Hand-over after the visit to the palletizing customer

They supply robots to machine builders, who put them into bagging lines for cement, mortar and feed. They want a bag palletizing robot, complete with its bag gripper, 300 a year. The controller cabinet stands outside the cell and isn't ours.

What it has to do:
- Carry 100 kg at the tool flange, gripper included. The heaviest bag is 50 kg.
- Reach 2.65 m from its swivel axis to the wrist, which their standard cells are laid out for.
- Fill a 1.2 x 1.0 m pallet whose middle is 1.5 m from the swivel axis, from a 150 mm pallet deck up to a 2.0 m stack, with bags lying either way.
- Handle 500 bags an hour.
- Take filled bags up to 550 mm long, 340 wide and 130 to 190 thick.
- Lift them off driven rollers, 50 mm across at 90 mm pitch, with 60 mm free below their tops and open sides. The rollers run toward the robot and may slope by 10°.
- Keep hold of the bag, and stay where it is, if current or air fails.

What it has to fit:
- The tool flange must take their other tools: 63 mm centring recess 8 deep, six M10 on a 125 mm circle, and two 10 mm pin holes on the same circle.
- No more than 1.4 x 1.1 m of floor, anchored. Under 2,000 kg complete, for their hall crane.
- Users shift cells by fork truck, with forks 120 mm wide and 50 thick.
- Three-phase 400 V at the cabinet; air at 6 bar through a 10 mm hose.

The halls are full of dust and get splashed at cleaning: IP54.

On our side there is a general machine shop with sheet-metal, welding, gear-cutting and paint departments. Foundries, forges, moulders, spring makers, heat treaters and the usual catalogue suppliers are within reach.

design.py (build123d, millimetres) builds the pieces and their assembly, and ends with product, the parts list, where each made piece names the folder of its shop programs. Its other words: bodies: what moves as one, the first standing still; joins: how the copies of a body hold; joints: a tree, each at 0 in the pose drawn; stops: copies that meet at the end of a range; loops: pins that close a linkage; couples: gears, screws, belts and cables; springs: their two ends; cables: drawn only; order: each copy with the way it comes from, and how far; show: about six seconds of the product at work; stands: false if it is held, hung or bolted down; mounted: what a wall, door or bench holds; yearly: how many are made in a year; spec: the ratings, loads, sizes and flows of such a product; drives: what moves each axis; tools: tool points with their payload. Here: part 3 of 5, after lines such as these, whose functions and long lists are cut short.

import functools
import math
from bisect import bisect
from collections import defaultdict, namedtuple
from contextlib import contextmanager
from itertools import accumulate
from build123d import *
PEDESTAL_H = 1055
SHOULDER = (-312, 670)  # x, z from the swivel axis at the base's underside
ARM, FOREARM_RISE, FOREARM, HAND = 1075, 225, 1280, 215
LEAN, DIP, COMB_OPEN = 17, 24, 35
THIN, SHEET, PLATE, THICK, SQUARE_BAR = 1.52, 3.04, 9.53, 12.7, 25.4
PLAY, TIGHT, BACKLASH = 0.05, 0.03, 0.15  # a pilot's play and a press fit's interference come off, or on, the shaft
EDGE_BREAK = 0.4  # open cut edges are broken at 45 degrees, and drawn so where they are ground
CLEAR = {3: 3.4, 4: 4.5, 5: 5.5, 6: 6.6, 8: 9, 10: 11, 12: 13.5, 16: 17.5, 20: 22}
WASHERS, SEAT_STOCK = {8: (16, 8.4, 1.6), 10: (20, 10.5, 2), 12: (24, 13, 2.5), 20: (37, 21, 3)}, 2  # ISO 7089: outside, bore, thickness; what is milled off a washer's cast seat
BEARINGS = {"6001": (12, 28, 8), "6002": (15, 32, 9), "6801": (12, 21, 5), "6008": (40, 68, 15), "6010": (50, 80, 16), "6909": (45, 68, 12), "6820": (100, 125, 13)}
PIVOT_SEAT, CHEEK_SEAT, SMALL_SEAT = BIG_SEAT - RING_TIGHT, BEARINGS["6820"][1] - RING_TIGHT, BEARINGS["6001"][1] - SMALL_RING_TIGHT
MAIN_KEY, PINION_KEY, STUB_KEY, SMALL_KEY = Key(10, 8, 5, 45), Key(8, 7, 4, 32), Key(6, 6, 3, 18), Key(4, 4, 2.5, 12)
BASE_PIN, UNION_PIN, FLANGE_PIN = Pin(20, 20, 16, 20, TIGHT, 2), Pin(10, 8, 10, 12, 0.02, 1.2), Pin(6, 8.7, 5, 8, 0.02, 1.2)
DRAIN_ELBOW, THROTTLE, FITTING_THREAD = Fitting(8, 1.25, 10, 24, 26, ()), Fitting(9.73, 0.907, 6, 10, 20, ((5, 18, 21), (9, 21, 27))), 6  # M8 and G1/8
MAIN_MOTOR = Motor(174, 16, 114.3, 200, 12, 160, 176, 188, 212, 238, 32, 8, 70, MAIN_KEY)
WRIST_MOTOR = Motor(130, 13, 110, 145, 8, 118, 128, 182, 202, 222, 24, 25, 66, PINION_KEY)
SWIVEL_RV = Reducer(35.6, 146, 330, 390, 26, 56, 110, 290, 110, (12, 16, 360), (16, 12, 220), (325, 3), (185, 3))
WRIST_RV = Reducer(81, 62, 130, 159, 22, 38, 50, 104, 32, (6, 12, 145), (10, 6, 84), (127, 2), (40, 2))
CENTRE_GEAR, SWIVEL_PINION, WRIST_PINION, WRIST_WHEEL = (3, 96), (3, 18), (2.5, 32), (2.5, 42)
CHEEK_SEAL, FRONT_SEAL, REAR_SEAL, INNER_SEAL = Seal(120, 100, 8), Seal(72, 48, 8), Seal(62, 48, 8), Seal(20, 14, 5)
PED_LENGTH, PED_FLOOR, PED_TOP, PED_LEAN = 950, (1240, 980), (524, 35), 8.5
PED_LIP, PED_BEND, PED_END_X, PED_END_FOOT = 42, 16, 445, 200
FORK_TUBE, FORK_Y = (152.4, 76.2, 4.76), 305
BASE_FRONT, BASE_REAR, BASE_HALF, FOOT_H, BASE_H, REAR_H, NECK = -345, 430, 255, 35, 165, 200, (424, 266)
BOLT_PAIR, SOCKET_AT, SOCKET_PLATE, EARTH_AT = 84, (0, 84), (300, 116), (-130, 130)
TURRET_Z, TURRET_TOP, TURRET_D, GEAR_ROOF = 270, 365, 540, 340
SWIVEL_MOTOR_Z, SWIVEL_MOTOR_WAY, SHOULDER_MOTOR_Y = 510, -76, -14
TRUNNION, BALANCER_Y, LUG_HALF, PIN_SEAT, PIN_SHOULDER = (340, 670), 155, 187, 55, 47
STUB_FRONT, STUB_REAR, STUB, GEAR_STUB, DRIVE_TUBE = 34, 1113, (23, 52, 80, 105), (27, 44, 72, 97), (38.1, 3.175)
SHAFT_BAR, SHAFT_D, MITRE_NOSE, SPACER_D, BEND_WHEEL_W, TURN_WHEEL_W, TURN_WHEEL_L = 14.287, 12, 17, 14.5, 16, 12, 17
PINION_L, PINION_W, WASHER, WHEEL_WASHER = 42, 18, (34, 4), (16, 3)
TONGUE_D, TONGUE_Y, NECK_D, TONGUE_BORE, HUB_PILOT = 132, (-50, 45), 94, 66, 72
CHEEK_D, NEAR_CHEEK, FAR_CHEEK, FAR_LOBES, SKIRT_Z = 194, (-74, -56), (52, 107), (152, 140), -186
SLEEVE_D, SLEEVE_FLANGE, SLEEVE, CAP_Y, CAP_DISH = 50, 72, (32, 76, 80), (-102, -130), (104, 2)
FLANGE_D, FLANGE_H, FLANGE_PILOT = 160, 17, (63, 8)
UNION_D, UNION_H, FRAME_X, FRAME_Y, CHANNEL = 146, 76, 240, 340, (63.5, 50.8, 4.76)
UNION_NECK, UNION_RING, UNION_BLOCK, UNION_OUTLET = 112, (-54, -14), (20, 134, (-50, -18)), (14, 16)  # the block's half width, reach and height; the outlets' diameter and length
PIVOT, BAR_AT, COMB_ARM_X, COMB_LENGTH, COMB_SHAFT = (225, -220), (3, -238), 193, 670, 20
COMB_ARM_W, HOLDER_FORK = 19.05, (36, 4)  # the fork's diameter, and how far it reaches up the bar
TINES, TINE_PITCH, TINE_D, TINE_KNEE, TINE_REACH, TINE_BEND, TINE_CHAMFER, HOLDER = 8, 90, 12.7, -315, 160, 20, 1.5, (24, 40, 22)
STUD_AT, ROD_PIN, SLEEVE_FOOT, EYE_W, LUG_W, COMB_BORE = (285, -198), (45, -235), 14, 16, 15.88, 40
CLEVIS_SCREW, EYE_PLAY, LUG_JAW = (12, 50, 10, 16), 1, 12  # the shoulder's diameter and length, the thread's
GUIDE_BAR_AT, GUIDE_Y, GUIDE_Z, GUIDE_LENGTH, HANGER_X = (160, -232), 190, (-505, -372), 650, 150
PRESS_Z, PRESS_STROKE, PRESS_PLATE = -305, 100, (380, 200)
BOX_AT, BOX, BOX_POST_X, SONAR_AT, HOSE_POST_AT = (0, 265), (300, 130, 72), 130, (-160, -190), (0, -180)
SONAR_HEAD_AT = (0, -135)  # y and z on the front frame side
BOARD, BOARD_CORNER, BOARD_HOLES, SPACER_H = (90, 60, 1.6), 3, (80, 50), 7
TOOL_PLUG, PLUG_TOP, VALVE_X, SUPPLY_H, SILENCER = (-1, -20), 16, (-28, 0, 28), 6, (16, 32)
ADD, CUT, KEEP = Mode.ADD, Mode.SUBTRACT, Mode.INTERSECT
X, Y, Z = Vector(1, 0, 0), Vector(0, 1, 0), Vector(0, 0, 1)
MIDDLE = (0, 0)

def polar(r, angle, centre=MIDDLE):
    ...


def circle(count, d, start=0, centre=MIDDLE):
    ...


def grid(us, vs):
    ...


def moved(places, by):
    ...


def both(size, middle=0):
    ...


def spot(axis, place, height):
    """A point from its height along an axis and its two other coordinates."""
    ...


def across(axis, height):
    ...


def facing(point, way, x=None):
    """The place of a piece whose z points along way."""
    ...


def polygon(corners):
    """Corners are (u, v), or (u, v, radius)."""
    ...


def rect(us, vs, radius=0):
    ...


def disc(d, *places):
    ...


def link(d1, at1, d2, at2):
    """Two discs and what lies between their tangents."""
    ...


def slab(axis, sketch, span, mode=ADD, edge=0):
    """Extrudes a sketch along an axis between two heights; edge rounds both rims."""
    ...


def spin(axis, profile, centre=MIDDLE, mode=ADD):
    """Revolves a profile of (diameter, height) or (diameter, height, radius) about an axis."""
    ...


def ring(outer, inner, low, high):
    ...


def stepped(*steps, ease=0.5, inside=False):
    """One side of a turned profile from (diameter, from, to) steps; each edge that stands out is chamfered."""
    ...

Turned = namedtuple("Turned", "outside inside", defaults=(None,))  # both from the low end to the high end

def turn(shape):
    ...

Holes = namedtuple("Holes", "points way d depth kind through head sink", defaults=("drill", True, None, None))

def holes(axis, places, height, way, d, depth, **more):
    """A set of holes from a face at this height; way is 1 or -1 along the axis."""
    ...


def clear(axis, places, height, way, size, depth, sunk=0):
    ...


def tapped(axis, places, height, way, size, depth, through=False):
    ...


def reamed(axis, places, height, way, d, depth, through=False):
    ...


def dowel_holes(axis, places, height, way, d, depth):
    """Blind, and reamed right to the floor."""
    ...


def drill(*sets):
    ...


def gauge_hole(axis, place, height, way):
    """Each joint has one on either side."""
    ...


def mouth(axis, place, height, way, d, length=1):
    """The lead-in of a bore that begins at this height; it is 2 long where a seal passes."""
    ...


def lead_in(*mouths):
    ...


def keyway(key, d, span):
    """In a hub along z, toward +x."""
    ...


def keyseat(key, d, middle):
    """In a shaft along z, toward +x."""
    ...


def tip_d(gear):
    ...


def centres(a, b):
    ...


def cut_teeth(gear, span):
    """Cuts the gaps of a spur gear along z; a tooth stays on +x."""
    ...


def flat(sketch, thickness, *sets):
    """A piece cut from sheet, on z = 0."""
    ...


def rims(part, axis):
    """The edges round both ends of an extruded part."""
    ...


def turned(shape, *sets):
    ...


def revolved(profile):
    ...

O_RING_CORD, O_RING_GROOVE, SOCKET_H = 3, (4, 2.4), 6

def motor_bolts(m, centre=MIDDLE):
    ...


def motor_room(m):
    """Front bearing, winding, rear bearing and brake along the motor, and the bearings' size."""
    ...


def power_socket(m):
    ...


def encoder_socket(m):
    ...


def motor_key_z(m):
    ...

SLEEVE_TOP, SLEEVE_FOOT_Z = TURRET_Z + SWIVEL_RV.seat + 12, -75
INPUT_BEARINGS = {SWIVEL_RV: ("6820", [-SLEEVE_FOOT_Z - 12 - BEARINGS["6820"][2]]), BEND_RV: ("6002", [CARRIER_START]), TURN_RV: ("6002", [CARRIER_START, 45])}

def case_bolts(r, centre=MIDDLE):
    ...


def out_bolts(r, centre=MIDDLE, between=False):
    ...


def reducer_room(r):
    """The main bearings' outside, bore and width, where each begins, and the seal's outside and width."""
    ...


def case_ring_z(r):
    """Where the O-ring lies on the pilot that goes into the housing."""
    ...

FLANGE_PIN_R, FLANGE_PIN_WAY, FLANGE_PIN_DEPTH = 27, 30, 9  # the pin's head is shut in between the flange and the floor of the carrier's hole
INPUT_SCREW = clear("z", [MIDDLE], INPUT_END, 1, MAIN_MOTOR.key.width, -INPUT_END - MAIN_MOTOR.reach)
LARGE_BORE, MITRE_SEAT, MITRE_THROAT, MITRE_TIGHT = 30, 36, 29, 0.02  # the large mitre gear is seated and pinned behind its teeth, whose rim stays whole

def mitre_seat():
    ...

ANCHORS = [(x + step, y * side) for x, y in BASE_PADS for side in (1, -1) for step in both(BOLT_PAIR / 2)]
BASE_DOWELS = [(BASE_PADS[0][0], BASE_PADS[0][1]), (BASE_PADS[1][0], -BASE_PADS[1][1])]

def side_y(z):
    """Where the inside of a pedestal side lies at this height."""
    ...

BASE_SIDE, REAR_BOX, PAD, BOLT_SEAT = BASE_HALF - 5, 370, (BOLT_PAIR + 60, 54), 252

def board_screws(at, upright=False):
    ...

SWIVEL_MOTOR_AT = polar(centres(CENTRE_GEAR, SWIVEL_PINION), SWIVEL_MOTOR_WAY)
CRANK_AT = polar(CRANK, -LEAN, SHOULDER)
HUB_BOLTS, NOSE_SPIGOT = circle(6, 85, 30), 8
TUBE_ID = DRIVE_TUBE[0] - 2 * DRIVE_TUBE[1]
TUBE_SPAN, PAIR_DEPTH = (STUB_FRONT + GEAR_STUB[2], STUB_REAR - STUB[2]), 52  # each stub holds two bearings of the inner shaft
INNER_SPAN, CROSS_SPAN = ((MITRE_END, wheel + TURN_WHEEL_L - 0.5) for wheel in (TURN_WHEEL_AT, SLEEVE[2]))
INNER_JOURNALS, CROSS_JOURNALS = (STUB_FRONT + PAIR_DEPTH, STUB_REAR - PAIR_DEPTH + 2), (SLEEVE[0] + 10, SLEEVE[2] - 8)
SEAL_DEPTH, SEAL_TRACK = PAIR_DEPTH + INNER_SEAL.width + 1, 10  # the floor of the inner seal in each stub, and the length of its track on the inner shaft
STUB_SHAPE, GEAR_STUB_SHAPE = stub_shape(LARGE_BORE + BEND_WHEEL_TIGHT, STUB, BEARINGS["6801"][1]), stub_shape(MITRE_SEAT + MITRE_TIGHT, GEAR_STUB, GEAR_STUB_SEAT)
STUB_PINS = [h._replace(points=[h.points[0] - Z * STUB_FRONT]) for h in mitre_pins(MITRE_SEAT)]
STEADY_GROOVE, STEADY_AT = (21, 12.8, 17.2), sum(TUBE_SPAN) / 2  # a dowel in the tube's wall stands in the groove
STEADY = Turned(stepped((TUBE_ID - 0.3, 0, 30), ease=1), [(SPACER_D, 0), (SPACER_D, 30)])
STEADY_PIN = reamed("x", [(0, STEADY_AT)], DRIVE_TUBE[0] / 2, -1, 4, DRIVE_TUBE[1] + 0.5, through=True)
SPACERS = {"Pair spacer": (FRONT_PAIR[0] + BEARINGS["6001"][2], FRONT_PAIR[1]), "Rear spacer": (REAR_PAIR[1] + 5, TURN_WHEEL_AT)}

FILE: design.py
PINION_BLANK = Turned(stepped((tip_d(WRIST_PINION), 0, PINION_W), (40, PINION_W, PINION_L)), stepped((WRIST_MOTOR.shaft, 0, PINION_L), inside=True))
BEND_TEETH, TURN_TEETH = (STUB[0] - BEND_WHEEL_W, STUB[0]), (TURN_WHEEL_L - TURN_WHEEL_W, TURN_WHEEL_L)
BEND_BLANK = Turned(stepped((44, 0, BEND_TEETH[0]), (tip_d(WRIST_WHEEL), *BEND_TEETH)), stepped((LARGE_BORE, 0, STUB[0]), inside=True))
BEND_LOCK = tapped("x", [(0, BEND_TEETH[0] / 2)], -22, 1, 4, 7.5, through=True)
TURN_BLANK = Turned(stepped((16, 0, 1), (24, 1, TURN_TEETH[0]), (tip_d(WRIST_WHEEL), *TURN_TEETH), ease=0.3), stepped((SHAFT_D - 0.02, 0, TURN_WHEEL_L), inside=True, ease=0.3))
PULLER_HOLES = tapped("z", circle(2, 40, 90), TURN_WHEEL_L, -1, 6, TURN_WHEEL_W, through=True)  # a puller draws the wheel off by these
END_WASHER, SMALL_WASHER = (Turned(stepped((d, 0, thick), ease=0.2), [(CLEAR[size], 0), (CLEAR[size], thick)]) for (d, thick), size in ((WASHER, 8), (WHEEL_WASHER, 4)))
SLEEVE_BOLTS = circle(4, SLEEVE_FLANGE - 10, 45)
SLEEVE_SHAPE = Turned(stepped((SLEEVE_D - PLAY, *SLEEVE[:2]), (SLEEVE_FLANGE, *SLEEVE[1:])),
                      stepped((SMALL_SEAT, SLEEVE[0], CROSS_JOURNALS[0]), (24, *CROSS_JOURNALS), (SMALL_SEAT, CROSS_JOURNALS[1], SLEEVE[2]), inside=True, ease=0.3))
SLEEVE_HOLES = clear("z", SLEEVE_BOLTS, SLEEVE[2], -1, 4, SLEEVE[2] - SLEEVE[1])
CHEEK_SEAL_AT = FAR_CHEEK[0] + 2
CHEEK_BEARING_AT = CHEEK_SEAL_AT + CHEEK_SEAL.width + 1
HUB_BACK = CHEEK_BEARING_AT + BEARINGS["6820"][2] + 3
HUB_LIP = HUB_BACK - 2.7  # shuts the bearing in, with 0.3 of float
CHEEK_HUB = Turned([*stepped((HUB_PILOT - PLAY, TONGUE_Y[1] - 7, TONGUE_Y[1]))[:2], (HUB_PILOT - PLAY, TONGUE_Y[1]), (CHEEK_SEAL.bore - 3, TONGUE_Y[1]), (CHEEK_SEAL.bore, TONGUE_Y[1] + 4),  # a taper spreads the seal's lip
                    (CHEEK_SEAL.bore, HUB_LIP), *stepped((106, HUB_LIP, HUB_BACK))], stepped((SLEEVE_D, TONGUE_Y[1] - 7, SLEEVE[1]), (SLEEVE_FLANGE + 6, SLEEVE[1], HUB_BACK), inside=True))
HUB_HOLES = clear("z", HUB_BOLTS, HUB_BACK, -1, 6, HUB_BACK - TONGUE_Y[1], sunk=HUB_BACK - SLEEVE[1]), tapped("z", SLEEVE_BOLTS, SLEEVE[1], -1, 4, 10)


def make_drive_tube():
    return turned(Turned(*([(d, z) for z in TUBE_SPAN] for d in (DRIVE_TUBE[0], TUBE_ID))), STEADY_PIN)


def make_tube_stub():
    with BuildPart() as part:
        turn(STUB_SHAPE)
        keyseat(STUB_KEY, LARGE_BORE, STUB[0] / 2)
    return part.part


def make_gear_stub():
    return turned(GEAR_STUB_SHAPE, *STUB_PINS)


def make_shaft_steady():
    with BuildPart() as part:
        turn(STEADY)
        spin("z", ring(TUBE_ID, *STEADY_GROOVE), mode=CUT)
    return part.part


def spacer_shape(name):
    length = SPACERS[name][1] - SPACERS[name][0]
    return Turned(stepped((SPACER_D, 0, length), ease=0.2), [(SHAFT_D + 0.1, 0), (SHAFT_D + 0.1, length)])


def make_spacer(name):
    return turned(spacer_shape(name))


def wheel_key_z(span):
    return span[1] - SMALL_KEY.length / 2 - 2


def wheel_thread(span):
    return tapped("z", [MIDDLE], span[1], -1, 4, 11)


def journal(end, shoulder):
    """One end of a shaft, from its tip; the shoulder has the 14 mm that an inner ring asks for."""
    return [(SHAFT_D - 0.6, end), (SHAFT_D, end + math.copysign(0.3, shoulder - end)), (SHAFT_D, shoulder), (SHAFT_BAR, shoulder)]


def tube_end(end, shoulder, seat, ground):
    """A journal, the seal's track behind its shoulder, and a spigot for the inner shaft's tube, which is welded on at seat; the weld is dressed flush."""
    spigot, way = SHAFT_BAR - 2 * SHAFT_WALL - 0.1, math.copysign(1, seat - end)
    track = [(INNER_SEAL.bore - 0.4, shoulder), (INNER_SEAL.bore, shoulder + 0.5 * way), (INNER_SEAL.bore, shoulder + SEAL_TRACK * way), (SHAFT_BAR, shoulder + SEAL_TRACK * way)]
    return [*journal(end, shoulder)[:-1], *(track if ground else [track[0], (SHAFT_BAR, shoulder + 0.9 * way)]), (SHAFT_BAR, seat), (spigot, seat), (spigot, seat + 15.5 * way), (spigot - 1, seat + 16 * way)]


SHAFT_WALL, SHAFT_TUBE = 2, (INNER_JOURNALS[0] + 26, INNER_JOURNALS[1] - 26)  # too long for the lathe in one piece
(NOSE_BLANK, SHAFT_NOSE), (TAIL_BLANK, SHAFT_TAIL) = ([Turned(tube_end(*sizes, ground)[::way]) for ground in (False, True)] for way, *sizes in zip((1, -1), INNER_SPAN, INNER_JOURNALS, SHAFT_TUBE))
CROSS_SHAPE = Turned([*journal(CROSS_SPAN[0], CROSS_JOURNALS[0]), *journal(CROSS_SPAN[1], CROSS_JOURNALS[1])[::-1]])


def wheel_seat(span):
    """A keyed wheel is screwed onto the shaft's last end."""
    keyseat(SMALL_KEY, SHAFT_D, wheel_key_z(span))
    drill(wheel_thread(span))


def make_inner_shaft():
    return revolved(ring(SHAFT_BAR, SHAFT_BAR - 2 * SHAFT_WALL, *SHAFT_TUBE))


def make_shaft_nose():
    with BuildPart() as part:
        turn(SHAFT_NOSE)
        mitre_seat()
    return part.part


def make_shaft_tail():
    with BuildPart() as part:
        turn(SHAFT_TAIL)
        wheel_seat(INNER_SPAN)
    return part.part


def make_cross_shaft():
    with BuildPart() as part:
        turn(CROSS_SHAPE)
        mitre_seat()
        wheel_seat(CROSS_SPAN)
    return part.part


def keyed_gear(blank, gear, teeth, key, bore, *sets):
    with BuildPart() as part:
        turn(blank)
        cut_teeth(gear, teeth)
        keyway(key, bore, (0, blank.outside[-1][1]))
        drill(*sets)
    return part.part


def make_wrist_pinion():
    return keyed_gear(PINION_BLANK, WRIST_PINION, (0, PINION_W), PINION_KEY, WRIST_MOTOR.shaft)


def make_bend_wheel():
    return keyed_gear(BEND_BLANK, WRIST_WHEEL, BEND_TEETH, STUB_KEY, LARGE_BORE, BEND_LOCK)


def make_turn_wheel():
    return keyed_gear(TURN_BLANK, WRIST_WHEEL, TURN_TEETH, SMALL_KEY, SHAFT_D, PULLER_HOLES)


def make_end_washer():
    return turned(END_WASHER)


def make_wheel_washer():
    return turned(SMALL_WASHER)


def make_bearing_sleeve():
    return turned(SLEEVE_SHAPE, SLEEVE_HOLES)


def make_cheek_hub():
    return turned(CHEEK_HUB, *HUB_HOLES)


# ================================================================ yoke: from the wrist's centre, the tool below
IDLER_AT = (0, -centres(WRIST_WHEEL, WRIST_WHEEL))
TURN_INPUT = FLANGE_H - HAND + WRIST_RV.length
TURN_SEAT, WHEEL_FLOOR = TURN_INPUT - WRIST_RV.seat, SLEEVE[2] + TURN_TEETH[0] - 2
CAP_BOLTS = circle(6, 177)
GEAR_COVER_BOLTS = [*(polar(69, a) for a in (-15, 55, 125, 195)), *(polar(63.5, a, IDLER_AT) for a in (-5, -60, -120, 185))]
CHEEK_W = NEAR_CHEEK[1] - NEAR_CHEEK[0]
MITRE_PORT, MITRE_PORT_X, WRIST_CLIP_AT = (0, -110), -41, (-52, -55)
IDLER_BOSS, IDLER_FLOOR, MITRE_ROOM = SLEEVE_D + 18, MITRE_NOSE - 5, 54
# Inlet and outlet of the spur wheels' room, then of the room with the last mitre pair and the turn reducer
YOKE_PORTS = (tapped("z", [(0, 90)], FAR_LOBES[0] / 2, -1, 8, 14, True), tapped("x", [(93, IDLER_AT[1] + 14)], 71, -1, 8, 17, True),
              tapped("x", [MITRE_PORT], MITRE_PORT_X, 1, 8, 14, True), tapped("z", [polar(50, 210)], -124, -1, 8, 10, True))
YOKE_HOLES = [tapped("y", case_bolts(WRIST_RV), NEAR_CHEEK[0], 1, 6, 11), tapped("y", CAP_BOLTS, NEAR_CHEEK[0], 1, 5, 14),
              tapped("y", GEAR_COVER_BOLTS, FAR_CHEEK[1], -1, 5, 11), tapped("z", case_bolts(WRIST_RV), TURN_SEAT, 1, 6, 11), tapped("y", moved(SLEEVE_BOLTS, IDLER_AT), SLEEVE[1], -1, 4, 10), *YOKE_PORTS,
              tapped("y", [WRIST_CLIP_AT], FAR_CHEEK[1], -1, 6, 13), gauge_hole("x", (78, 0), -FAR_LOBES[0] / 2, 1), gauge_hole("x", (0, SKIRT_Z + 16), -CHEEK_D / 2, 1)]
YOKE_MOUTHS = {"far": [mouth("y", MIDDLE, FAR_CHEEK[1], -1, CHEEK_SEAT), mouth("y", IDLER_AT, SLEEVE[1], -1, SLEEVE_D)], "seal": [mouth("y", MIDDLE, CHEEK_BEARING_AT, -1, CHEEK_SEAL.outside)],
               "near": [mouth("y", MIDDLE, NEAR_CHEEK[0], 1, WRIST_RV.body, 2)], "under": [mouth("z", MIDDLE, TURN_SEAT, 1, WRIST_RV.body, 2)]}


def far_cheek_outline():
    return link(FAR_LOBES[0], MIDDLE, FAR_LOBES[1], IDLER_AT)


@functools.cache
def yoke_casting(stock=0):
    with BuildPart() as part:
        spin("z", [(0, -124), (124, -124, 8), (CHEEK_D, -156, 8), (CHEEK_D, SKIRT_Z + 8, 3), (CHEEK_D - 10, SKIRT_Z), (0, SKIRT_Z)])
        slab("y", polygon([(-88, -30), (88, -30), (70, -110, 60), (66, -160), (-66, -160), (-70, -110, 60)]), (NEAR_CHEEK[0] + 2, NEAR_CHEEK[1]))
        slab("x", polygon([(NEAR_CHEEK[1], -102), (NEAR_CHEEK[0], -102), (-84, -116, 10), (-80, -160), (NEAR_CHEEK[1], -160)]), both(50), edge=5)
        slab("y", disc(CHEEK_D), (NEAR_CHEEK[0] - stock, NEAR_CHEEK[1]))
        slab("y", far_cheek_outline(), (FAR_CHEEK[0], FAR_CHEEK[1] + stock))
        slab("y", disc(IDLER_BOSS, IDLER_AT) + rect(both(IDLER_BOSS / 2 - 1), (-132, IDLER_AT[1])), (-MITRE_ROOM / 2 - 8, FAR_CHEEK[0] + 10), edge=6)
        # the oil inlet's boss, seats and gear rooms
        slab("x", disc(20, MITRE_PORT) + rect(both(10), (-128, MITRE_PORT[1])), (MITRE_PORT_X, -20))
        slab("y", disc(WRIST_RV.body - 2 * stock), (-90, -40), CUT)
        slab("y", disc(CHEEK_SEAL.outside - 6), (40, 110), CUT)
        slab("y", disc(CHEEK_SEAL.outside - 2 * stock), (CHEEK_SEAL_AT, 110), CUT)
        slab("y", disc(CHEEK_SEAT - 2 * stock), (CHEEK_BEARING_AT, 110), CUT)
        slab("y", disc(tip_d(WRIST_WHEEL) + 4, IDLER_AT), (WHEEL_FLOOR, 110), CUT)
        slab("y", disc(SLEEVE_FLANGE + 2 - 2 * stock, IDLER_AT), (SLEEVE[1], 110), CUT)
        slab("y", disc(SLEEVE_D - 2 * stock, IDLER_AT), (IDLER_FLOOR, 110), CUT)
        spin("z", [(0, -82), (MITRE_ROOM, -82, 22), (MITRE_ROOM, TURN_INPUT + 2), (WRIST_RV.body - 2 * stock, TURN_INPUT + 2), (WRIST_RV.body - 2 * stock, TURN_SEAT - stock),
                   (WRIST_RV.flange + 2 - 2 * stock, TURN_SEAT - stock), (WRIST_RV.flange + 2 - 2 * stock, -200), (0, -200)], mode=CUT)
    return part.part


def make_yoke():
    with BuildPart() as part:
        add(yoke_casting())
        drill(*YOKE_HOLES)
        lead_in(*sum(YOKE_MOUTHS.values(), []))
    return part.part


CAP_RIM, CAP_H = NEAR_CHEEK[0] - CAP_Y[0], NEAR_CHEEK[0] - CAP_Y[1]
WRIST_CAP = Turned([(CHEEK_D - 2, 0), (CHEEK_D - 2, CAP_RIM - 2), (CHEEK_D - 6, CAP_RIM), (165, CAP_RIM), (162, CAP_H - 6), (152, CAP_H)],
                   [(WRIST_RV.flange + 2, 0), (WRIST_RV.flange + 2, 23), (WRIST_RV.body + 6, 27), (WRIST_RV.body + 6, CAP_H - 7), (0, CAP_H - 7), (0, CAP_H)])
CAP_HOLES = clear("z", CAP_BOLTS, CAP_RIM, -1, 5, CAP_RIM, sunk=5)
CAP_PORT = tapped("x", [(0, 39)], -82, 1, 8, 14, True)  # the bend reducer's oil drain
GEAR_COVER_HOLES = clear("z", GEAR_COVER_BOLTS, SHEET, -1, 5, SHEET), clear("z", [WRIST_CLIP_AT], SHEET, -1, 6, SHEET)


def make_wrist_cap():
    with BuildPart() as part:
        turn(WRIST_CAP)
        slab("z", disc(CAP_DISH[0]), (CAP_H - CAP_DISH[1], CAP_H), CUT)
        drill(CAP_HOLES, CAP_PORT)
    return part.part


def make_gear_cover():
    return flat(far_cheek_outline(), SHEET, *GEAR_COVER_HOLES)


FLANGE_TOP, TOOL_BOLTS, INNER_BOLTS, TOOL_DOWELS = FLANGE_H + 4, circle(6, 125, 30), circle(6, 92, 30), circle(2, 125)
TOOL_FLANGE = Turned(stepped((FLANGE_D, 0, FLANGE_TOP), ease=1), stepped((FLANGE_PILOT[0], 0, FLANGE_PILOT[1]), (24, FLANGE_PILOT[1], FLANGE_H), (WRIST_RV.carrier, FLANGE_H, FLANGE_TOP), inside=True))
# Six M10 hold 1,430 N m by friction; the recess centres the flange on its reducer, and a diamond pin clocks it.
FLANGE_HOLES = [clear("z", out_bolts(WRIST_RV), 0, 1, 10, FLANGE_H, sunk=11), tapped("z", TOOL_BOLTS, 0, 1, 10, FLANGE_TOP, through=True),
                tapped("z", INNER_BOLTS, 0, 1, 10, FLANGE_H, through=True), reamed("z", TOOL_DOWELS, 0, 1, 10, 10),
                reamed("z", [polar(FLANGE_PIN_R, -FLANGE_PIN_WAY)], FLANGE_PILOT[1], 1, FLANGE_PIN.seat, FLANGE_H - FLANGE_PILOT[1], through=True), gauge_hole("x", (0, 10), -FLANGE_D / 2, 1)]


def make_core_plug():
    """DIN 443; it shuts the flange's centre hole."""
    return revolved([(0, 0), (23, 0), (24.1, 1), (24.1, 7), (21.7, 7), (21.7, 1.2), (0, 1.2)])


def make_tool_flange():
    return turned(TOOL_FLANGE, *FLANGE_HOLES)


# ================================================================ gripper: the bag lies along x
DECK_UNDER, FRAME_OUT = -UNION_H - PLATE, FRAME_X + PLATE
CYLINDER_X = FRAME_OUT + SLEEVE_FOOT + EYE_W / 2
LUGS_X = both((EYE_W + LUG_W) / 2 + EYE_PLAY, CYLINDER_X)  # a lug on either side of the rod's eye
TINE_X = [(k - (TINES - 1) / 2) * TINE_PITCH for k in range(TINES)]
BAR_TOP, BAR_UNDER = BAR_AT[1] + SQUARE_BAR / 2, BAR_AT[1] - SQUARE_BAR / 2
UNION_BOLTS, UNION_THREADS = clear("z", INNER_BOLTS, -UNION_H, 1, 10, UNION_H, sunk=11), tapped("z", TOOL_BOLTS, -UNION_H, 1, 10, 16)
# Its pilot and a diamond pin locate the union on the flange
UNION_DOWELS = reamed("z", TOOL_DOWELS[:1], 0, -1, UNION_PIN.seat, UNION_PIN.shank), dowel_holes("z", TOOL_DOWELS, -UNION_H, 1, UNION_PIN.seat, UNION_PIN.shank)
UNION_OUTLETS = [polar(46, 60), polar(46, 120)]  # of the cable and of the air
FORK_FACE, FORK_HALF, FORK_BOLTS = FAR_CHEEK[1] + SHEET, 40, GEAR_COVER_BOLTS[5:7]
STATOR_BOLTS = grid(both(FORK_HALF - 9), [sum(UNION_BLOCK[2]) / 2])
STATOR_THREADS = tapped("y", STATOR_BOLTS, FORK_FACE, -1, 6, 14)
FORK_HOLES = clear("z", FORK_BOLTS, 0, 1, 5, SHEET), clear("z", moved(STATOR_BOLTS, (0, -HAND)), 0, 1, 6, SHEET)


def make_union_rotor():
    """The rotary union's shaft carries the gripper."""
    with BuildPart() as part:
        turn(Turned(stepped((UNION_D, -UNION_H, UNION_RING[0]), (UNION_NECK - PLAY, *UNION_RING), (UNION_D, UNION_RING[1], 0), (FLANGE_PILOT[0] - PLAY, 0, 6)), [(68, -UNION_H), (68, UNION_RING[1]), (50, UNION_RING[1]), (50, 6)]))
        slab("z", disc(UNION_OUTLET[0], *UNION_OUTLETS), (-UNION_H - UNION_OUTLET[1], -UNION_H))
        drill(UNION_BOLTS, UNION_THREADS, *UNION_DOWELS)
    return part.part


def make_union_stator():
    """The ring stands still with the yoke, and the arm's hose and cable end on its block."""
    half, reach, span = UNION_BLOCK
    with BuildPart() as part:
        turn(Turned(stepped((UNION_D, UNION_RING[0] + PLAY, UNION_RING[1] - PLAY)), [(UNION_NECK, UNION_RING[0] + PLAY), (UNION_NECK, UNION_RING[1] - PLAY)]))
        slab("z", rect(both(half), (UNION_NECK / 2 + 4, reach), 4) + rect(both(FORK_HALF), (FORK_FACE - 20, FORK_FACE), 2), span)
        drill(STATOR_THREADS)
    return part.part


def fork_outline():
    half, _, (low, high) = UNION_BLOCK
    return rect(both(FORK_HALF), (low + 4 - HAND, FORK_BOLTS[0][1] + 10), 6) - rect(both(half + 2), (low - HAND, high + 4 - HAND), 2)


def make_torque_fork():
    """It holds the union's ring against the drag of its seals, and gives way to its run-out with 10 N."""
    return flat(fork_outline(), SHEET, *FORK_HOLES)


VALVES_AT, VALVE_BOARD_AT = (-55, BOX_AT[1]), (65, BOX_AT[1])
PRESS_SCREWS, VALVE_SCREWS, SONAR_SCREWS, POSTS = grid(both(88), [0]), grid(both(52), [0]), [(-42, 14), (42, -14)], grid(both(BOX_POST_X), both(45, BOX_AT[1]))


DECK_BOLTS, POST_HOLES, HOSE_POST_HOLE = clear("z", TOOL_BOLTS, 0, 1, 10, PLATE), clear("z", POSTS, 0, 1, 5, PLATE), clear("z", [HOSE_POST_AT], 0, 1, 8, PLATE)
DECK_HOLES = [DECK_BOLTS, POST_HOLES, HOSE_POST_HOLE, reamed("z", TOOL_DOWELS, PLATE, -1, 10, PLATE, through=True), *(tapped("z", places, PLATE, -1, size, PLATE, through=True) for places, size in (
    (PRESS_SCREWS, 8), (moved(VALVE_SCREWS, VALVES_AT) + moved(SONAR_SCREWS, SONAR_AT), 5), (board_screws(VALVE_BOARD_AT), 3)))]
PORT_Y = BOX_AT[1] - 44
DECK_PORTS = [(-70, PORT_Y), (60, PORT_Y)]  # hoses and leads pass here
HOSE_X, SUPPLY_X, LEAD_X, TOOL_CABLE_X = [-107 + 11 * k for k in range(6)], -38, [66 + 8 * k for k in range(5)], 27


def port_outline(more=0):
    return rect(both(45 + more), both(11 + more), 10 + more)


def make_port_grommet(port, *lines):
    """It shuts a port of the deck round its lines, each a diameter and where they lie along x."""
    with BuildPart() as part:
        slab("z", port_outline(), (0, PLATE))
        for span in ((-1.5, 0), (PLATE, PLATE + 1.5)):
            slab("z", port_outline(2.5), span)
        for d, places in lines:
            slab("z", disc(d - 0.3, *[(x - port[0], 0) for x in places]), (-2, PLATE + 2), CUT)
    return part.part


def deck_outline():
    windows = [rect((110, 215), (-310, -40), 20), rect((110, 215), (40, 170), 20), rect((-215, -110), (40, 170), 20), rect((-215, -110), (-140, -40), 20), rect(both(80), (-310, -215), 20)]
    return rect(both(FRAME_X), both(FRAME_Y)) - windows - [Pos(*at) * port_outline() for at in DECK_PORTS] - disc(UNION_OUTLET[0] + 2, *UNION_OUTLETS) - disc(SILENCER[0] + 2, VALVES_AT)


def make_deck():
    return flat(deck_outline(), PLATE, *DECK_HOLES)


BEARING_SCREWS, EAR_HOLE = grid(both(35.5), [0]), (256, -112)
mirrored = lambda places: [(y * side, z) for side in (1, -1) for y, z in places]
HEAD_SCREWS = grid(both(25), [0])
FRAME_HOLES = [tapped("z", moved(HEAD_SCREWS, SONAR_HEAD_AT), PLATE, -1, 5, PLATE, through=True), holes("z", mirrored(moved(BEARING_SCREWS, PIVOT)), PLATE, -1, CLEAR[8], PLATE, sink=2.24 * 8), clear("z", mirrored([STUD_AT]), PLATE, -1, 8, PLATE)]


def frame_outline():
    half = [(130, -160, 10), (140, -252, 14), (276, -252, 20), (304, -205, 14), (304, -162, 8), (FRAME_Y, -162), (FRAME_Y, -96), (312, -92, 8), (300, -52, 34), (212, -52, 30), (200, -66, 10)]
    return polygon([*half, *[(-c[0], *c[1:]) for c in half[::-1]]]) - [rect((160 * side, 268 * side), (-186, -160), 8) for side in (1, -1)] - disc(22, *mirrored([EAR_HOLE, PIVOT]))


def make_frame_side():
    return flat(frame_outline(), PLATE, *FRAME_HOLES)


def channel_section():
    w, h, wall = CHANNEL
    return rect(both(w / 2), (0, h)) - rect(both(w / 2 - wall), (wall, h))


def make_cross_channel():
    with BuildPart() as part:
        slab("z", channel_section(), both(FRAME_OUT))
        chamfer(rims(part, Axis.Z), EDGE_BREAK)
    return part.part


def square_bar(half, *sets):
    with BuildPart() as part:
        slab("x", rect(both(SQUARE_BAR / 2), both(SQUARE_BAR / 2)), both(half))
        drill(*sets)
    return part.part


def make_guide_bar():
    return square_bar(FRAME_X)


def hanger_outline():
    (inner, outer), under, face = both(SQUARE_BAR / 2, GUIDE_BAR_AT[0]), GUIDE_BAR_AT[1] - SQUARE_BAR / 2, GUIDE_Y + SHEET
    return polygon([(inner, under), (outer, under), (outer, under + 14), (202, under + 8, 6), (216, GUIDE_Z[1], 40), (204, -425, 5), (face, -425), (face, GUIDE_Z[1]), (184, GUIDE_Z[1])]) - polygon([(168, -260, 4), (190, -260, 4), (194, -352, 3)])


def make_guide_hanger():
    """A 50 kg bag at 1 g puts 18 MPa on it where the plate's weld ends."""
    return flat(hanger_outline(), THICK)


def guide_outline():
    return rect(both(GUIDE_LENGTH / 2), GUIDE_Z, 4) - [link(68, (x, GUIDE_Z[0] + 4), 68, (x, GUIDE_Z[0] - 20)) for x in TINE_X[1:-1]] - [rect((side * 281, side * 400), (-600, GUIDE_Z[0] + 38), 30) for side in (1, -1)]


def make_guide_plate():
    return flat(guide_outline(), SHEET)


# A comb, from its pivot, as it hangs closed; y points outward.
COMB_SHAFT_HALF = FRAME_X - 1
COMB_ARM_HOLES = reamed("z", [MIDDLE], COMB_ARM_W, -1, COMB_SHAFT, COMB_ARM_W, through=True), tapped("x", [(0, COMB_ARM_W / 2)], -22, 1, 5, 13, through=True)
TINE_HOLES, LUG_HOLES = clear("z", grid(TINE_X, [0]), SQUARE_BAR / 2, -1, 8, SQUARE_BAR), clear("y", grid([side * x for side in (-1, 1) for x in LUGS_X], [0]), -SQUARE_BAR / 2, 1, 8, SQUARE_BAR)
BAR_OUT = BAR_AT[0] + SQUARE_BAR / 2
ROD_LUG_HOLES = reamed("z", [ROD_PIN], LUG_W, -1, CLEVIS_SCREW[0], LUG_W, through=True), tapped("x", [(BAR_AT[1], LUG_W / 2)], BAR_OUT, 1, 8, 17)
HOLDER_SHAPE = Turned([(HOLDER[0] - 3, -HOLDER[1]), (HOLDER[0], 1.5 - HOLDER[1]), (HOLDER[0], -24), (HOLDER_FORK[0], -5), (HOLDER_FORK[0], HOLDER_FORK[1] - 0.5), (HOLDER_FORK[0] - 1, HOLDER_FORK[1])])
HOLDER_SLOT = SQUARE_BAR + 0.1  # the fork straddles the bar, and so aims the tine
HOLDER_HOLES = tapped("z", [MIDDLE], 0, -1, 8, HOLDER[1] - HOLDER[2], through=True), reamed("z", [MIDDLE], -HOLDER[1], 1, TINE_D, HOLDER[2]), tapped("y", [(0, 10 - HOLDER[1])], HOLDER[0] / 2, -1, 5, HOLDER[0], through=True)
TINE_TOP = BAR_UNDER - HOLDER[1] + HOLDER[2]
TINE_PIN = holes("y", [(0, BAR_UNDER + 10 - HOLDER[1])], TINE_D / 2, -1, 5.1, TINE_D)  # the holder's screw passes right through
PIVOT_SLEEVE = Turned(stepped((20, 0, SLEEVE_FOOT - 0.1), (12, SLEEVE_FOOT - 0.1, SLEEVE_FOOT + EYE_W + 0.1), ease=0.3), [(8.2, 0), (8.2, SLEEVE_FOOT + EYE_W + 0.1)])
COMB_SHAFT_SHAPE = Turned(stepped((COMB_SHAFT - 0.02, -COMB_SHAFT_HALF, COMB_SHAFT_HALF), ease=0.3))


def make_comb_shaft():
    return turned(COMB_SHAFT_SHAPE)


def comb_arm_outline():
    return polygon([(-22, 22, 16), (24, 22, 16), (31, -30, 40), (BAR_OUT + 3.5, -180, 3), (BAR_OUT + 20, -180, 5), (BAR_OUT + 20, -196, 5), (BAR_OUT + 2, -200, 3), (BAR_OUT, BAR_TOP), (BAR_OUT - SQUARE_BAR, BAR_TOP), (-14, -140, 150), (-44, -34, 20), (-22, -9, 6)]) - polygon([(-28, -38, 6), (19, -38, 6), (6, -190, 3)])


def make_comb_arm():
    """A 50 kg bag at 0.5 g along the comb puts 5 to 10 MPa on its weld."""
    return flat(comb_arm_outline(), COMB_ARM_W, *COMB_ARM_HOLES)


def make_comb_bar():
    return square_bar(COMB_LENGTH / 2, TINE_HOLES, LUG_HOLES)


def rod_lug_outline():
    """Its jaws lie over and under the comb's bar and take the rod's push and pull; the screw only holds it on."""
    (y, z), jaw, under = ROD_PIN, BAR_OUT - LUG_JAW, BAR_UNDER - 0.2
    return polygon([(BAR_OUT, under), (jaw, under), (jaw, BAR_UNDER - 9, 5), (y + 23, BAR_UNDER - 9, 22), (y + 23, z + 23, 22), (jaw, z + 23, 8), (jaw, BAR_TOP), (BAR_OUT, BAR_TOP)])


def make_rod_lug():
    return flat(rod_lug_outline(), LUG_W, *ROD_LUG_HOLES)


def make_tine_holder():
    with BuildPart() as part:
        turn(HOLDER_SHAPE)
        slab("z", rect(both(HOLDER_FORK[0]), both(HOLDER_SLOT / 2)), (0, HOLDER_FORK[1]), CUT)
        drill(*HOLDER_HOLES)
    return part.part


def make_tine():
    with BuildPart() as part:
        with BuildLine() as path:
            FilletPolyline((0, 0, TINE_TOP), (0, 0, TINE_KNEE), (0, -TINE_REACH, TINE_KNEE), radius=TINE_BEND)
        sweep(Plane.XY.offset(TINE_TOP) * disc(TINE_D), path.line)
        chamfer(part.faces().filter_by(GeomType.PLANE).edges(), TINE_CHAMFER)
        drill(TINE_PIN)
    return part.part


def make_pivot_sleeve():
    return turned(PIVOT_SLEEVE)


def make_washer(size):
    """ISO 7089."""
    outside, bore, thickness = WASHERS[size]
    return revolved(ring(outside, bore, 0, thickness))


BEARING_FOOT = holes("z", BEARING_SCREWS, 8, -1, 10, 8)  # UFL004: 90 x 55, two 10 mm holes for M8 at 71, and 26 high over its locking collar


def make_flange_bearing():
    with BuildPart() as part:
        slab("z", link(55, MIDDLE, 19, BEARING_SCREWS[0]) + link(55, MIDDLE, 19, BEARING_SCREWS[1]), (0, BEARING_FOOT.depth))
        slab("z", disc(50), (0, 16))
        slab("z", disc(27), (0, 16), CUT)
        drill(BEARING_FOOT)
    return part.part


def make_bearing_insert():
    return revolved([(COMB_SHAFT - 0.02, 1), (27, 1), (27, 17), (30, 17), (30, 26), (COMB_SHAFT - 0.02, 26)])


def rod_pin_at(angle):
    """Where the cylinder's rod end lies, as y and z of the gripper, with the comb open by this angle."""
    return polar(math.hypot(*ROD_PIN), math.degrees(math.atan2(ROD_PIN[1], ROD_PIN[0])) + angle, PIVOT)


CYLINDER_IN, CYLINDER_OUT = math.dist(STUD_AT, rod_pin_at(COMB_OPEN)), math.dist(STUD_AT, rod_pin_at(0))
COMB_STROKE, PISTON_AT, BARREL_END = CYLINDER_OUT - CYLINDER_IN, (40, 60), 140
BARREL_PORTS = [facing((COMB_BORE / 2 + 2, 0, z), X, way) for z, way in ((30, -Z), (BARREL_END - 28, Y / 2 - Z))]


def air_ports(ports):
    """G1/8, as a bought cylinder has them."""
    return Holes([at.position for at in ports], -ports[0].z_axis.direction, THROTTLE.thread, FITTING_THREAD + 1, through=False)


def make_cylinder_barrel():
    """From its rear eye along z; the eyes' pins lie along x."""
    with BuildPart() as part:
        spin("z", [(0, 18), *stepped((COMB_BORE + 2, 18, BARREL_END - 18), (22, BARREL_END - 18, BARREL_END), ease=2), (12.1, BARREL_END), (12.1, PISTON_AT[1] + COMB_STROKE), (COMB_BORE, PISTON_AT[1] + COMB_STROKE), (COMB_BORE, PISTON_AT[0]), (0, PISTON_AT[0])])
        slab("x", link(22, MIDDLE, 22, (0, 20)) - disc(12.1), both(EYE_W / 2))
        slab("x", disc(15, *[(0, at.position.Z) for at in BARREL_PORTS]), (COMB_BORE / 2 - 2, BARREL_PORTS[0].position.X))
        drill(air_ports(BARREL_PORTS))
    return part.part


def make_cylinder_rod():
    with BuildPart() as part:
        turn(Turned(stepped((COMB_BORE - 0.1, *PISTON_AT), (12, PISTON_AT[1], CYLINDER_IN - 42), (15, CYLINDER_IN - 42, CYLINDER_IN - 10))))
        slab("x", disc(26, (0, CYLINDER_IN)) - disc(12.1, (0, CYLINDER_IN)), both(EYE_W / 2))
    return part.part


PRESS_FOOT, PRESS_BODY, PRESS_RODS, YOKE_PLATE = clear("z", PRESS_SCREWS, -10, 1, 8, 10), 200, grid(both(46), [0]), 12
PRESS_DROP = PRESS_Z - DECK_UNDER
PRESS_PORTS = [facing((0, 20, z), Y, way) for z, way in ((-22, -Z), (-170, Z - X))]

PRESS_THREADS = tapped("z", grid(both(24), [0]), PRESS_DROP, 1, 8, YOKE_PLATE, through=True)
PRESS_PLATE_HOLES, SENSOR_AT = clear("z", grid(both(24), [0]), 0, 1, 8, SHEET), (130, 0)


def make_press_body():
    """A guided cylinder, hanging from z = 0."""
    with BuildPart() as part:
        slab("z", rect(both(100), both(20), 6), (-10, 0))
        slab("z", rect(both(68), both(20), 5), (-PRESS_BODY, 0))
        slab("z", disc(16.1, *PRESS_RODS) + disc(12.1), (-PRESS_BODY, -20), CUT)
        slab("z", disc(32), (-50 - PRESS_STROKE, -30), CUT)
        drill(PRESS_FOOT, air_ports(PRESS_PORTS))
    return part.part


def make_press_slide():
    with BuildPart() as part:
        slab("z", rect(both(66), both(19), 5), (PRESS_DROP, PRESS_DROP + YOKE_PLATE))
        slab("z", disc(16, *PRESS_RODS) + disc(12), (PRESS_DROP + YOKE_PLATE, -40))
        slab("z", disc(31.9), (-50, -30))
        drill(PRESS_THREADS)
    return part.part


def press_outline():
    return rect(both(PRESS_PLATE[0] / 2), both(PRESS_PLATE[1] / 2), 25) - disc(18.4, SENSOR_AT)


def make_press_plate():
    return flat(press_outline(), SHEET, PRESS_PLATE_HOLES)


def make_bag_sensor():
    return revolved([(0, -2), (24, -2), (24, 0), (18, 0), (18, 50), (10, 56), (0, 56)])


VALVE_FOOT, SONAR_FOOT = clear("z", VALVE_SCREWS, 20, -1, 5, 20), clear("z", SONAR_SCREWS, 6, -1, 5, 6)


def make_valve_block():
    with BuildPart() as part:
        slab("z", rect(both(60), both(26), 3), (0, 20))
        for x in VALVE_X:
            slab("z", rect(both(11, x), (-26, 44), 2), (20, 52))
        slab("z", link(16, (SUPPLY_X - VALVES_AT[0], PORT_Y - VALVES_AT[1]), 14, (SUPPLY_X - VALVES_AT[0], -20)), (SUPPLY_H, 19))  # the supply's elbow
        slab("z", disc(SILENCER[0]), (-SILENCER[1], 0))  # the exhaust leaves under the deck, outside the sealed box
        drill(VALVE_FOOT)
    return part.part


def make_height_sensor():
    """The evaluation unit; its transducer is on a lead."""
    with BuildPart() as part:
        slab("z", rect(both(50), both(22), 5), (0, 6))
        slab("z", rect(both(35), both(22), 5), (0, 62), edge=2)
        slab("x", disc(14, (0, 40)), (-80, -30))
        drill(SONAR_FOOT)
    return part.part


HEAD_FOOT, HEAD_BEAM, HEAD_ENDS = clear("z", HEAD_SCREWS, 6, -1, 5, 6), 24, (-32, 24)


def make_sonar_head():
    """It looks along -y, past the end of the frame: with the combs open, nothing of the gripper lies within 19 degrees of its axis."""
    with BuildPart() as part:
        slab("z", rect(both(32), both(12), 4), (0, 6))
        slab("z", rect(both(18), (HEAD_ENDS[0] + 8, HEAD_ENDS[1]), 3), (0, HEAD_BEAM + 18))
        slab("y", disc(30, (0, HEAD_BEAM)), (HEAD_ENDS[0], 0))
        drill(HEAD_FOOT)
    return part.part


BOX_BEND, BOX_GAP, BOX_SEAL = 1.6, 2, (8, 3)  # the rim sinks 1 mm into a foam strip of this width and height
BOX_FLAT = BOX[0] / 2 - THIN, BOX[1] / 2 - THIN - BOX_BEND  # half sizes of its flat top
BOX_SKIRT = BOX[2] - THIN - BOX_BEND - BOX_GAP
BOX_HOLES = clear("z", [(x, BOX_AT[1] - y) for x, y in POSTS], 0, 1, 5, THIN)
COVER_POST = Turned(stepped((THICK, 0, BOX[2] - THIN)))
POST_THREADS = [tapped("z", [MIDDLE], z, way, 5, 13) for z, way in ((0, 1), (BOX[2] - THIN, -1))]


def cover_end_outline(less=0):
    half, rim, corner = BOX[1] / 2 - less, BOX[2] - BOX_GAP, THIN + BOX_BEND - less
    return polygon([(-half, rim), (-half, less, corner), (half, less, corner), (half, rim)])


def make_valve_cover():
    """A channel, upside down: the top's outer face is z = 0. Its two ends are welded on all round."""
    with BuildPart() as part:
        slab("x", cover_end_outline() - cover_end_outline(THIN), both(BOX_FLAT[0]))
        drill(BOX_HOLES)
    return part.part


def make_cover_end():
    return flat(cover_end_outline(), THIN)


def make_cover_seal():
    (x, y), (width, height) = ((size - THIN) / 2 for size in BOX[:2]), BOX_SEAL
    return flat(rect(both(x + width / 2), both(y + width / 2), 2) - rect(both(x - width / 2), both(y - width / 2)), height)


def make_cover_post():
    return turned(COVER_POST, *POST_THREADS)


HOSE_POST_H = 70
HOSE_POST = Turned(stepped((31, 0, 14), (20, 14, HOSE_POST_H), ease=1))
HOSE_POST_THREADS = [tapped("z", [MIDDLE], z, way, 8, 18) for z, way in ((0, 1), (HOSE_POST_H, -1))]


def make_hose_post():
    return turned(HOSE_POST, *HOSE_POST_THREADS)


CLAMP_RING = Pos(0, -22, 54) * Rot(-55, 0, 0)


def make_hose_clamp():
    """A ring clamp for a cell's own hose package, on a ball foot with a stud."""
    with BuildPart() as part:
        spin("z", [(0, -14), (8, -14), (8, 0), (20, 0), (26, 10, 8), (14, 22), (0, 22)])
        add(make_clamp_ring().moved(CLAMP_RING))
    return part.part


def make_clamp_ring():
    with BuildPart() as part:
        spin("z", [(42, -42), (62, -42, 4), (66, -24), (76, -22, 3), (76, 22, 3), (66, 24), (62, 42, 4), (42, 42)])
        slab("z", rect(both(8), (30, 46), 3), (-36, -14))
    return part.part


# ================================================================ where everything goes, in the order of assembly
PLACES, BODIES, JOINS, CABLES, STEPS = defaultdict(list), defaultdict(list, frame=[]), [], [], [[]]
WORLD = Location()
BASE = Pos(0, 0, PEDESTAL_H)
LOWER = BASE * Pos(SHOULDER[0], 0, SHOULDER[1]) * Rot(0, LEAN, 0)
UPPER = LOWER * Pos(0, 0, ARM) * Rot(0, -LEAN - DIP, 0)
TONGUE = UPPER * Pos(-FOREARM, 0, FOREARM_RISE)
WRIST = TONGUE * Rot(0, DIP, 0)
TOOL = WRIST * Pos(0, 0, -HAND)
CAN = BASE * facing(spot("y", TRUNNION, BALANCER_Y), spot("y", CRANK_AT, 0) - spot("y", TRUNNION, 0), Y.cross(spot("y", CRANK_AT, 0) - spot("y", TRUNNION, 0)))
SHAFTS = TONGUE * facing((0, 0, 0), X, Y)


def toward(frame, way):
    return (frame * Pos(Vector(way))).position - frame.position


def place(piece, body, at):
    PLACES[piece].append(at)
    BODIES[body].append(f"{piece}-{len(PLACES[piece])}")
    return BODIES[body][-1]


def step(names, frame=None, way=Z, travel=60, then=None):
    """The next step of the order: these copies come from that way; then is a move before it, from the side."""
    moves = [[round(v, 6) for v in toward(frame, move)] for move in ((way * travel, then) if then else (way,))] if STEPS[-1] else None
    STEPS[-1].append({"put": list(names), **({} if not moves else {"path": moves} if then else {"from": moves[0], "travel": travel})})
    return names


def put(piece, body, at, way=Z, travel=60, **joins):
    """Places one copy, which comes along its own way; joins: press=copy, weld=[copies] and so on."""
    name, = step([place(piece, body, at)], at, way, travel)
    JOINS.extend([name, other, kind] for kind, others in joins.items() for other in ([others] if isinstance(others, str) else others))
    return name


@contextmanager
def aside(name, frame, way, travel):
    """What is built on a bench first, and then put on as one."""
    STEPS.append([])
    yield
    steps, first = STEPS.pop(), not STEPS[-1]
    STEPS[-1].append({"group": name, "steps": steps})
    STEPS[-1].append({"put": [f"@{name}"], **({} if first else {"from": [round(v, 6) for v in toward(frame, way)], "travel": travel})})


def screws(size, length, body, frame, where, lift=0, then=None, travel=None):
    """A cap screw in each of a set of clearance holes."""
    sunk = (where.head[1] if where.head else 0) - lift
    return step([place(f"Screw M{size}x{length}", body, frame * facing(p + where.way * sunk, -where.way)) for p in where.points], frame, -where.way, travel or length + 2, then)


def washered(size, length, body, frame, where, travel=None):
    """A cap screw on a hardened washer in each hole of a circle; the washers are slipped in from outside."""
    for p in where.points:
        step([place(f"Hard washer M{size}", body, frame * facing(p, -where.way))], frame, -where.way, 5, (p - where.way * p.dot(where.way)) / 2)
    return screws(size, length, body, frame, where, WASHERS[size][2], travel=travel)


def set_screws(size, length, body, frame, where, sunk=0, travel=None):
    return step([place(f"Set screw M{size}x{length}", body, frame * facing(p + where.way * sunk, -where.way)) for p in where.points], frame, -where.way, travel or length + sunk + 2)


def port_plugs(body, frame, ports):
    for port in ports:
        set_screws(8, 8, body, frame, port, 1, 120)


def bearing(code, outer, inner, at, way, travel, seat=None, shaft=None):
    names = step([place(f"Bearing {code} outer", outer, at), place(f"Bearing {code} inner", inner, at)], at, way, travel)
    JOINS.extend([name, other, "press"] for name, other in zip(names, (seat, shaft)) if other)
    return names


def key(size, body, at, d, middle, **joins):
    return put(f"Key {size.width}x{size.length}", body, at * Pos(d / 2 - size.sunk, 0, middle), X, 12, **joins)


def meshed(driver, teeth, at, own, contact):
    """The place at, turned about its z until its gear meshes with the driver's at this point."""
    here, there = ((frame.inverse() * Pos(contact)).position for frame in (at, driver))
    same = toward(at, Z.cross(here)).dot(toward(driver, Z.cross(there))) > 0
    share = math.degrees(math.atan2(there.Y, there.X)) * teeth / 360
    return at * Rot(0, 0, math.degrees(math.atan2(here.Y, here.X)) + (1 if same else -1) * (0.5 - share % 1) * 360 / own)


def between(a, b, share):
    return a.position + (b.position - a.position) * share


def motor(size, m, body, rotor, at, turning):
    """A servo motor with its key and O-ring; gives its stator, rotor, brake and encoder."""
    front, _, rear, *_ = motor_room(m)
    parts = step([place(f"{size} motor stator", body, at), place(f"{size} motor rotor", rotor, turning), place(f"{size} motor brake", body, at), place(f"{size} motor encoder", body, at),
                  *(place(f"{size} motor bearing", body, at * Pos(0, 0, z)) for z in (front[0], rear[0]))], at)
    put(f"{size} motor O-ring", body, at * Pos(0, 0, O_RING_GROOVE[1] - O_RING_CORD / 2), -Z, 90)
    key(m.key, rotor, turning, m.shaft, motor_key_z(m), press=parts[1])
    return parts[:4]


def bolt_motor(m, body, at, parts, length, lead=1):
    """Screws a motor down and plugs it in; gives the places of its two plugs."""
    screws(m.screw, length, body, at, clear("z", motor_bolts(m), m.plate, -1, m.screw, m.plate))
    plugs = at * facing(power_socket(m), X, Z * -lead), at * facing(encoder_socket(m) + X * 2, X, Z * -lead)
    put("Power plug", body, plugs[0], Z, 13, press=parts[0])
    put("Encoder plug", body, plugs[1], Z, 9, press=parts[3])
    return plugs


def reducer(size, r, case, carrier, *gear):
    """A reducer's case and carrier (body, place) and, if it comes fitted, its input gear (piece, body, place), with their O-rings; gives these three."""
    (body, at), (*_, starts, _, seal), (_, seats) = case, reducer_room(r), INPUT_BEARINGS.get(r, (None, []))
    parts = step([place(f"{size} reducer case", *case), place(f"{size} reducer carrier", *carrier), *(place(*g) for g in gear), place(f"{size} reducer seal", body, at * Pos(0, 0, r.end - seal)),
                  *(place(f"{size} main bearing", body, at * Pos(0, 0, z)) for z in starts), *(place(f"{size} input bearing", carrier[0], carrier[1] * Pos(0, 0, z)) for z in seats)], at, Z, 120)
    put("O-ring {}x{}".format(*r.case_ring), body, at * Pos(0, 0, case_ring_z(r)), Z if r.through else -Z, 300)
    put("O-ring {}x{}".format(*r.face_ring), carrier[0], carrier[1] * Pos(0, 0, r.length - 0.3 * r.face_ring[1]), Z, 120)
    return parts[:2 + len(gear)]


def input_gear(size, rotor, at):
    """It goes onto its motor's shaft, and with the motor into the reducer."""
    gear = put(f"{size} input gear", rotor, at, -Z, 80)
    screws(MAIN_MOTOR.key.width, 60, rotor, at, INPUT_SCREW)
    return gear


def bolt_case(r, body, at, length):
    screws(r.case_bolts[0], length, body, at, clear("z", case_bolts(r), r.back, -1, r.case_bolts[0], 0))


def board(piece, body, at):
    """A board on four spacers; at lies on the plate that carries it."""
    step([place("Board spacer", body, at * Pos(*p, 0)) for p in board_screws(MIDDLE)], at, Z, 15)
    put(piece, body, at * Pos(0, 0, SPACER_H))
    screws(3, 12, body, at, clear("z", board_screws(MIDDLE), SPACER_H + BOARD[2], -1, 3, 0))


# ---- pedestal, arc welded
floor = put("Pedestal floor", "frame", WORLD)
for y in both(FORK_Y):
    put("Fork tube", "frame", Pos(0, y, PLATE + FORK_TUBE[1] / 2), Z, 100, weld=floor)
sides = [put("Pedestal side", "frame", Rot(0, 0, angle) * Pos(0, side_y(PLATE), PLATE) * Rot(90 + PED_LEAN, 0, 0) * Pos(0, 0, -PLATE), Y, 150, weld=floor) for angle in (0, 180)]
ends = [put("Pedestal end", "frame", Rot(0, 0, angle) * across("x", PED_END_X).location, Z, 200, weld=sides) for angle in (0, 180)]
top = put("Pedestal top", "frame", Pos(0, 0, PEDESTAL_H - PED_TOP[1]), weld=sides + ends)
PINS_WAY = math.degrees(math.atan2(BASE_DOWELS[1][1] - BASE_DOWELS[0][1], BASE_DOWELS[1][0] - BASE_DOWELS[0][0]))
for piece, at in zip(("Round pin", "Diamond pin"), BASE_DOWELS):
    put(piece, "frame", BASE * Pos(*at, 0) * Rot(0, 0, PINS_WAY), press=top)

# ---- swivel
SWIVEL_AT, CENTRE_AT, SWIVEL_MOTOR = BASE * facing((0, 0, TURRET_Z + SWIVEL_RV.seat), -Z), BASE * Pos(0, 0, SLEEVE_TOP), BASE * Pos(*SWIVEL_MOTOR_AT, SWIVEL_MOTOR_Z) * Rot(0, 0, 180)
SOCKET_PLATE_AT, REAR_COVER_AT = BASE * facing(spot("y", SOCKET_AT, BASE_SIDE), Y, X), BASE * across("x", BASE_REAR).location
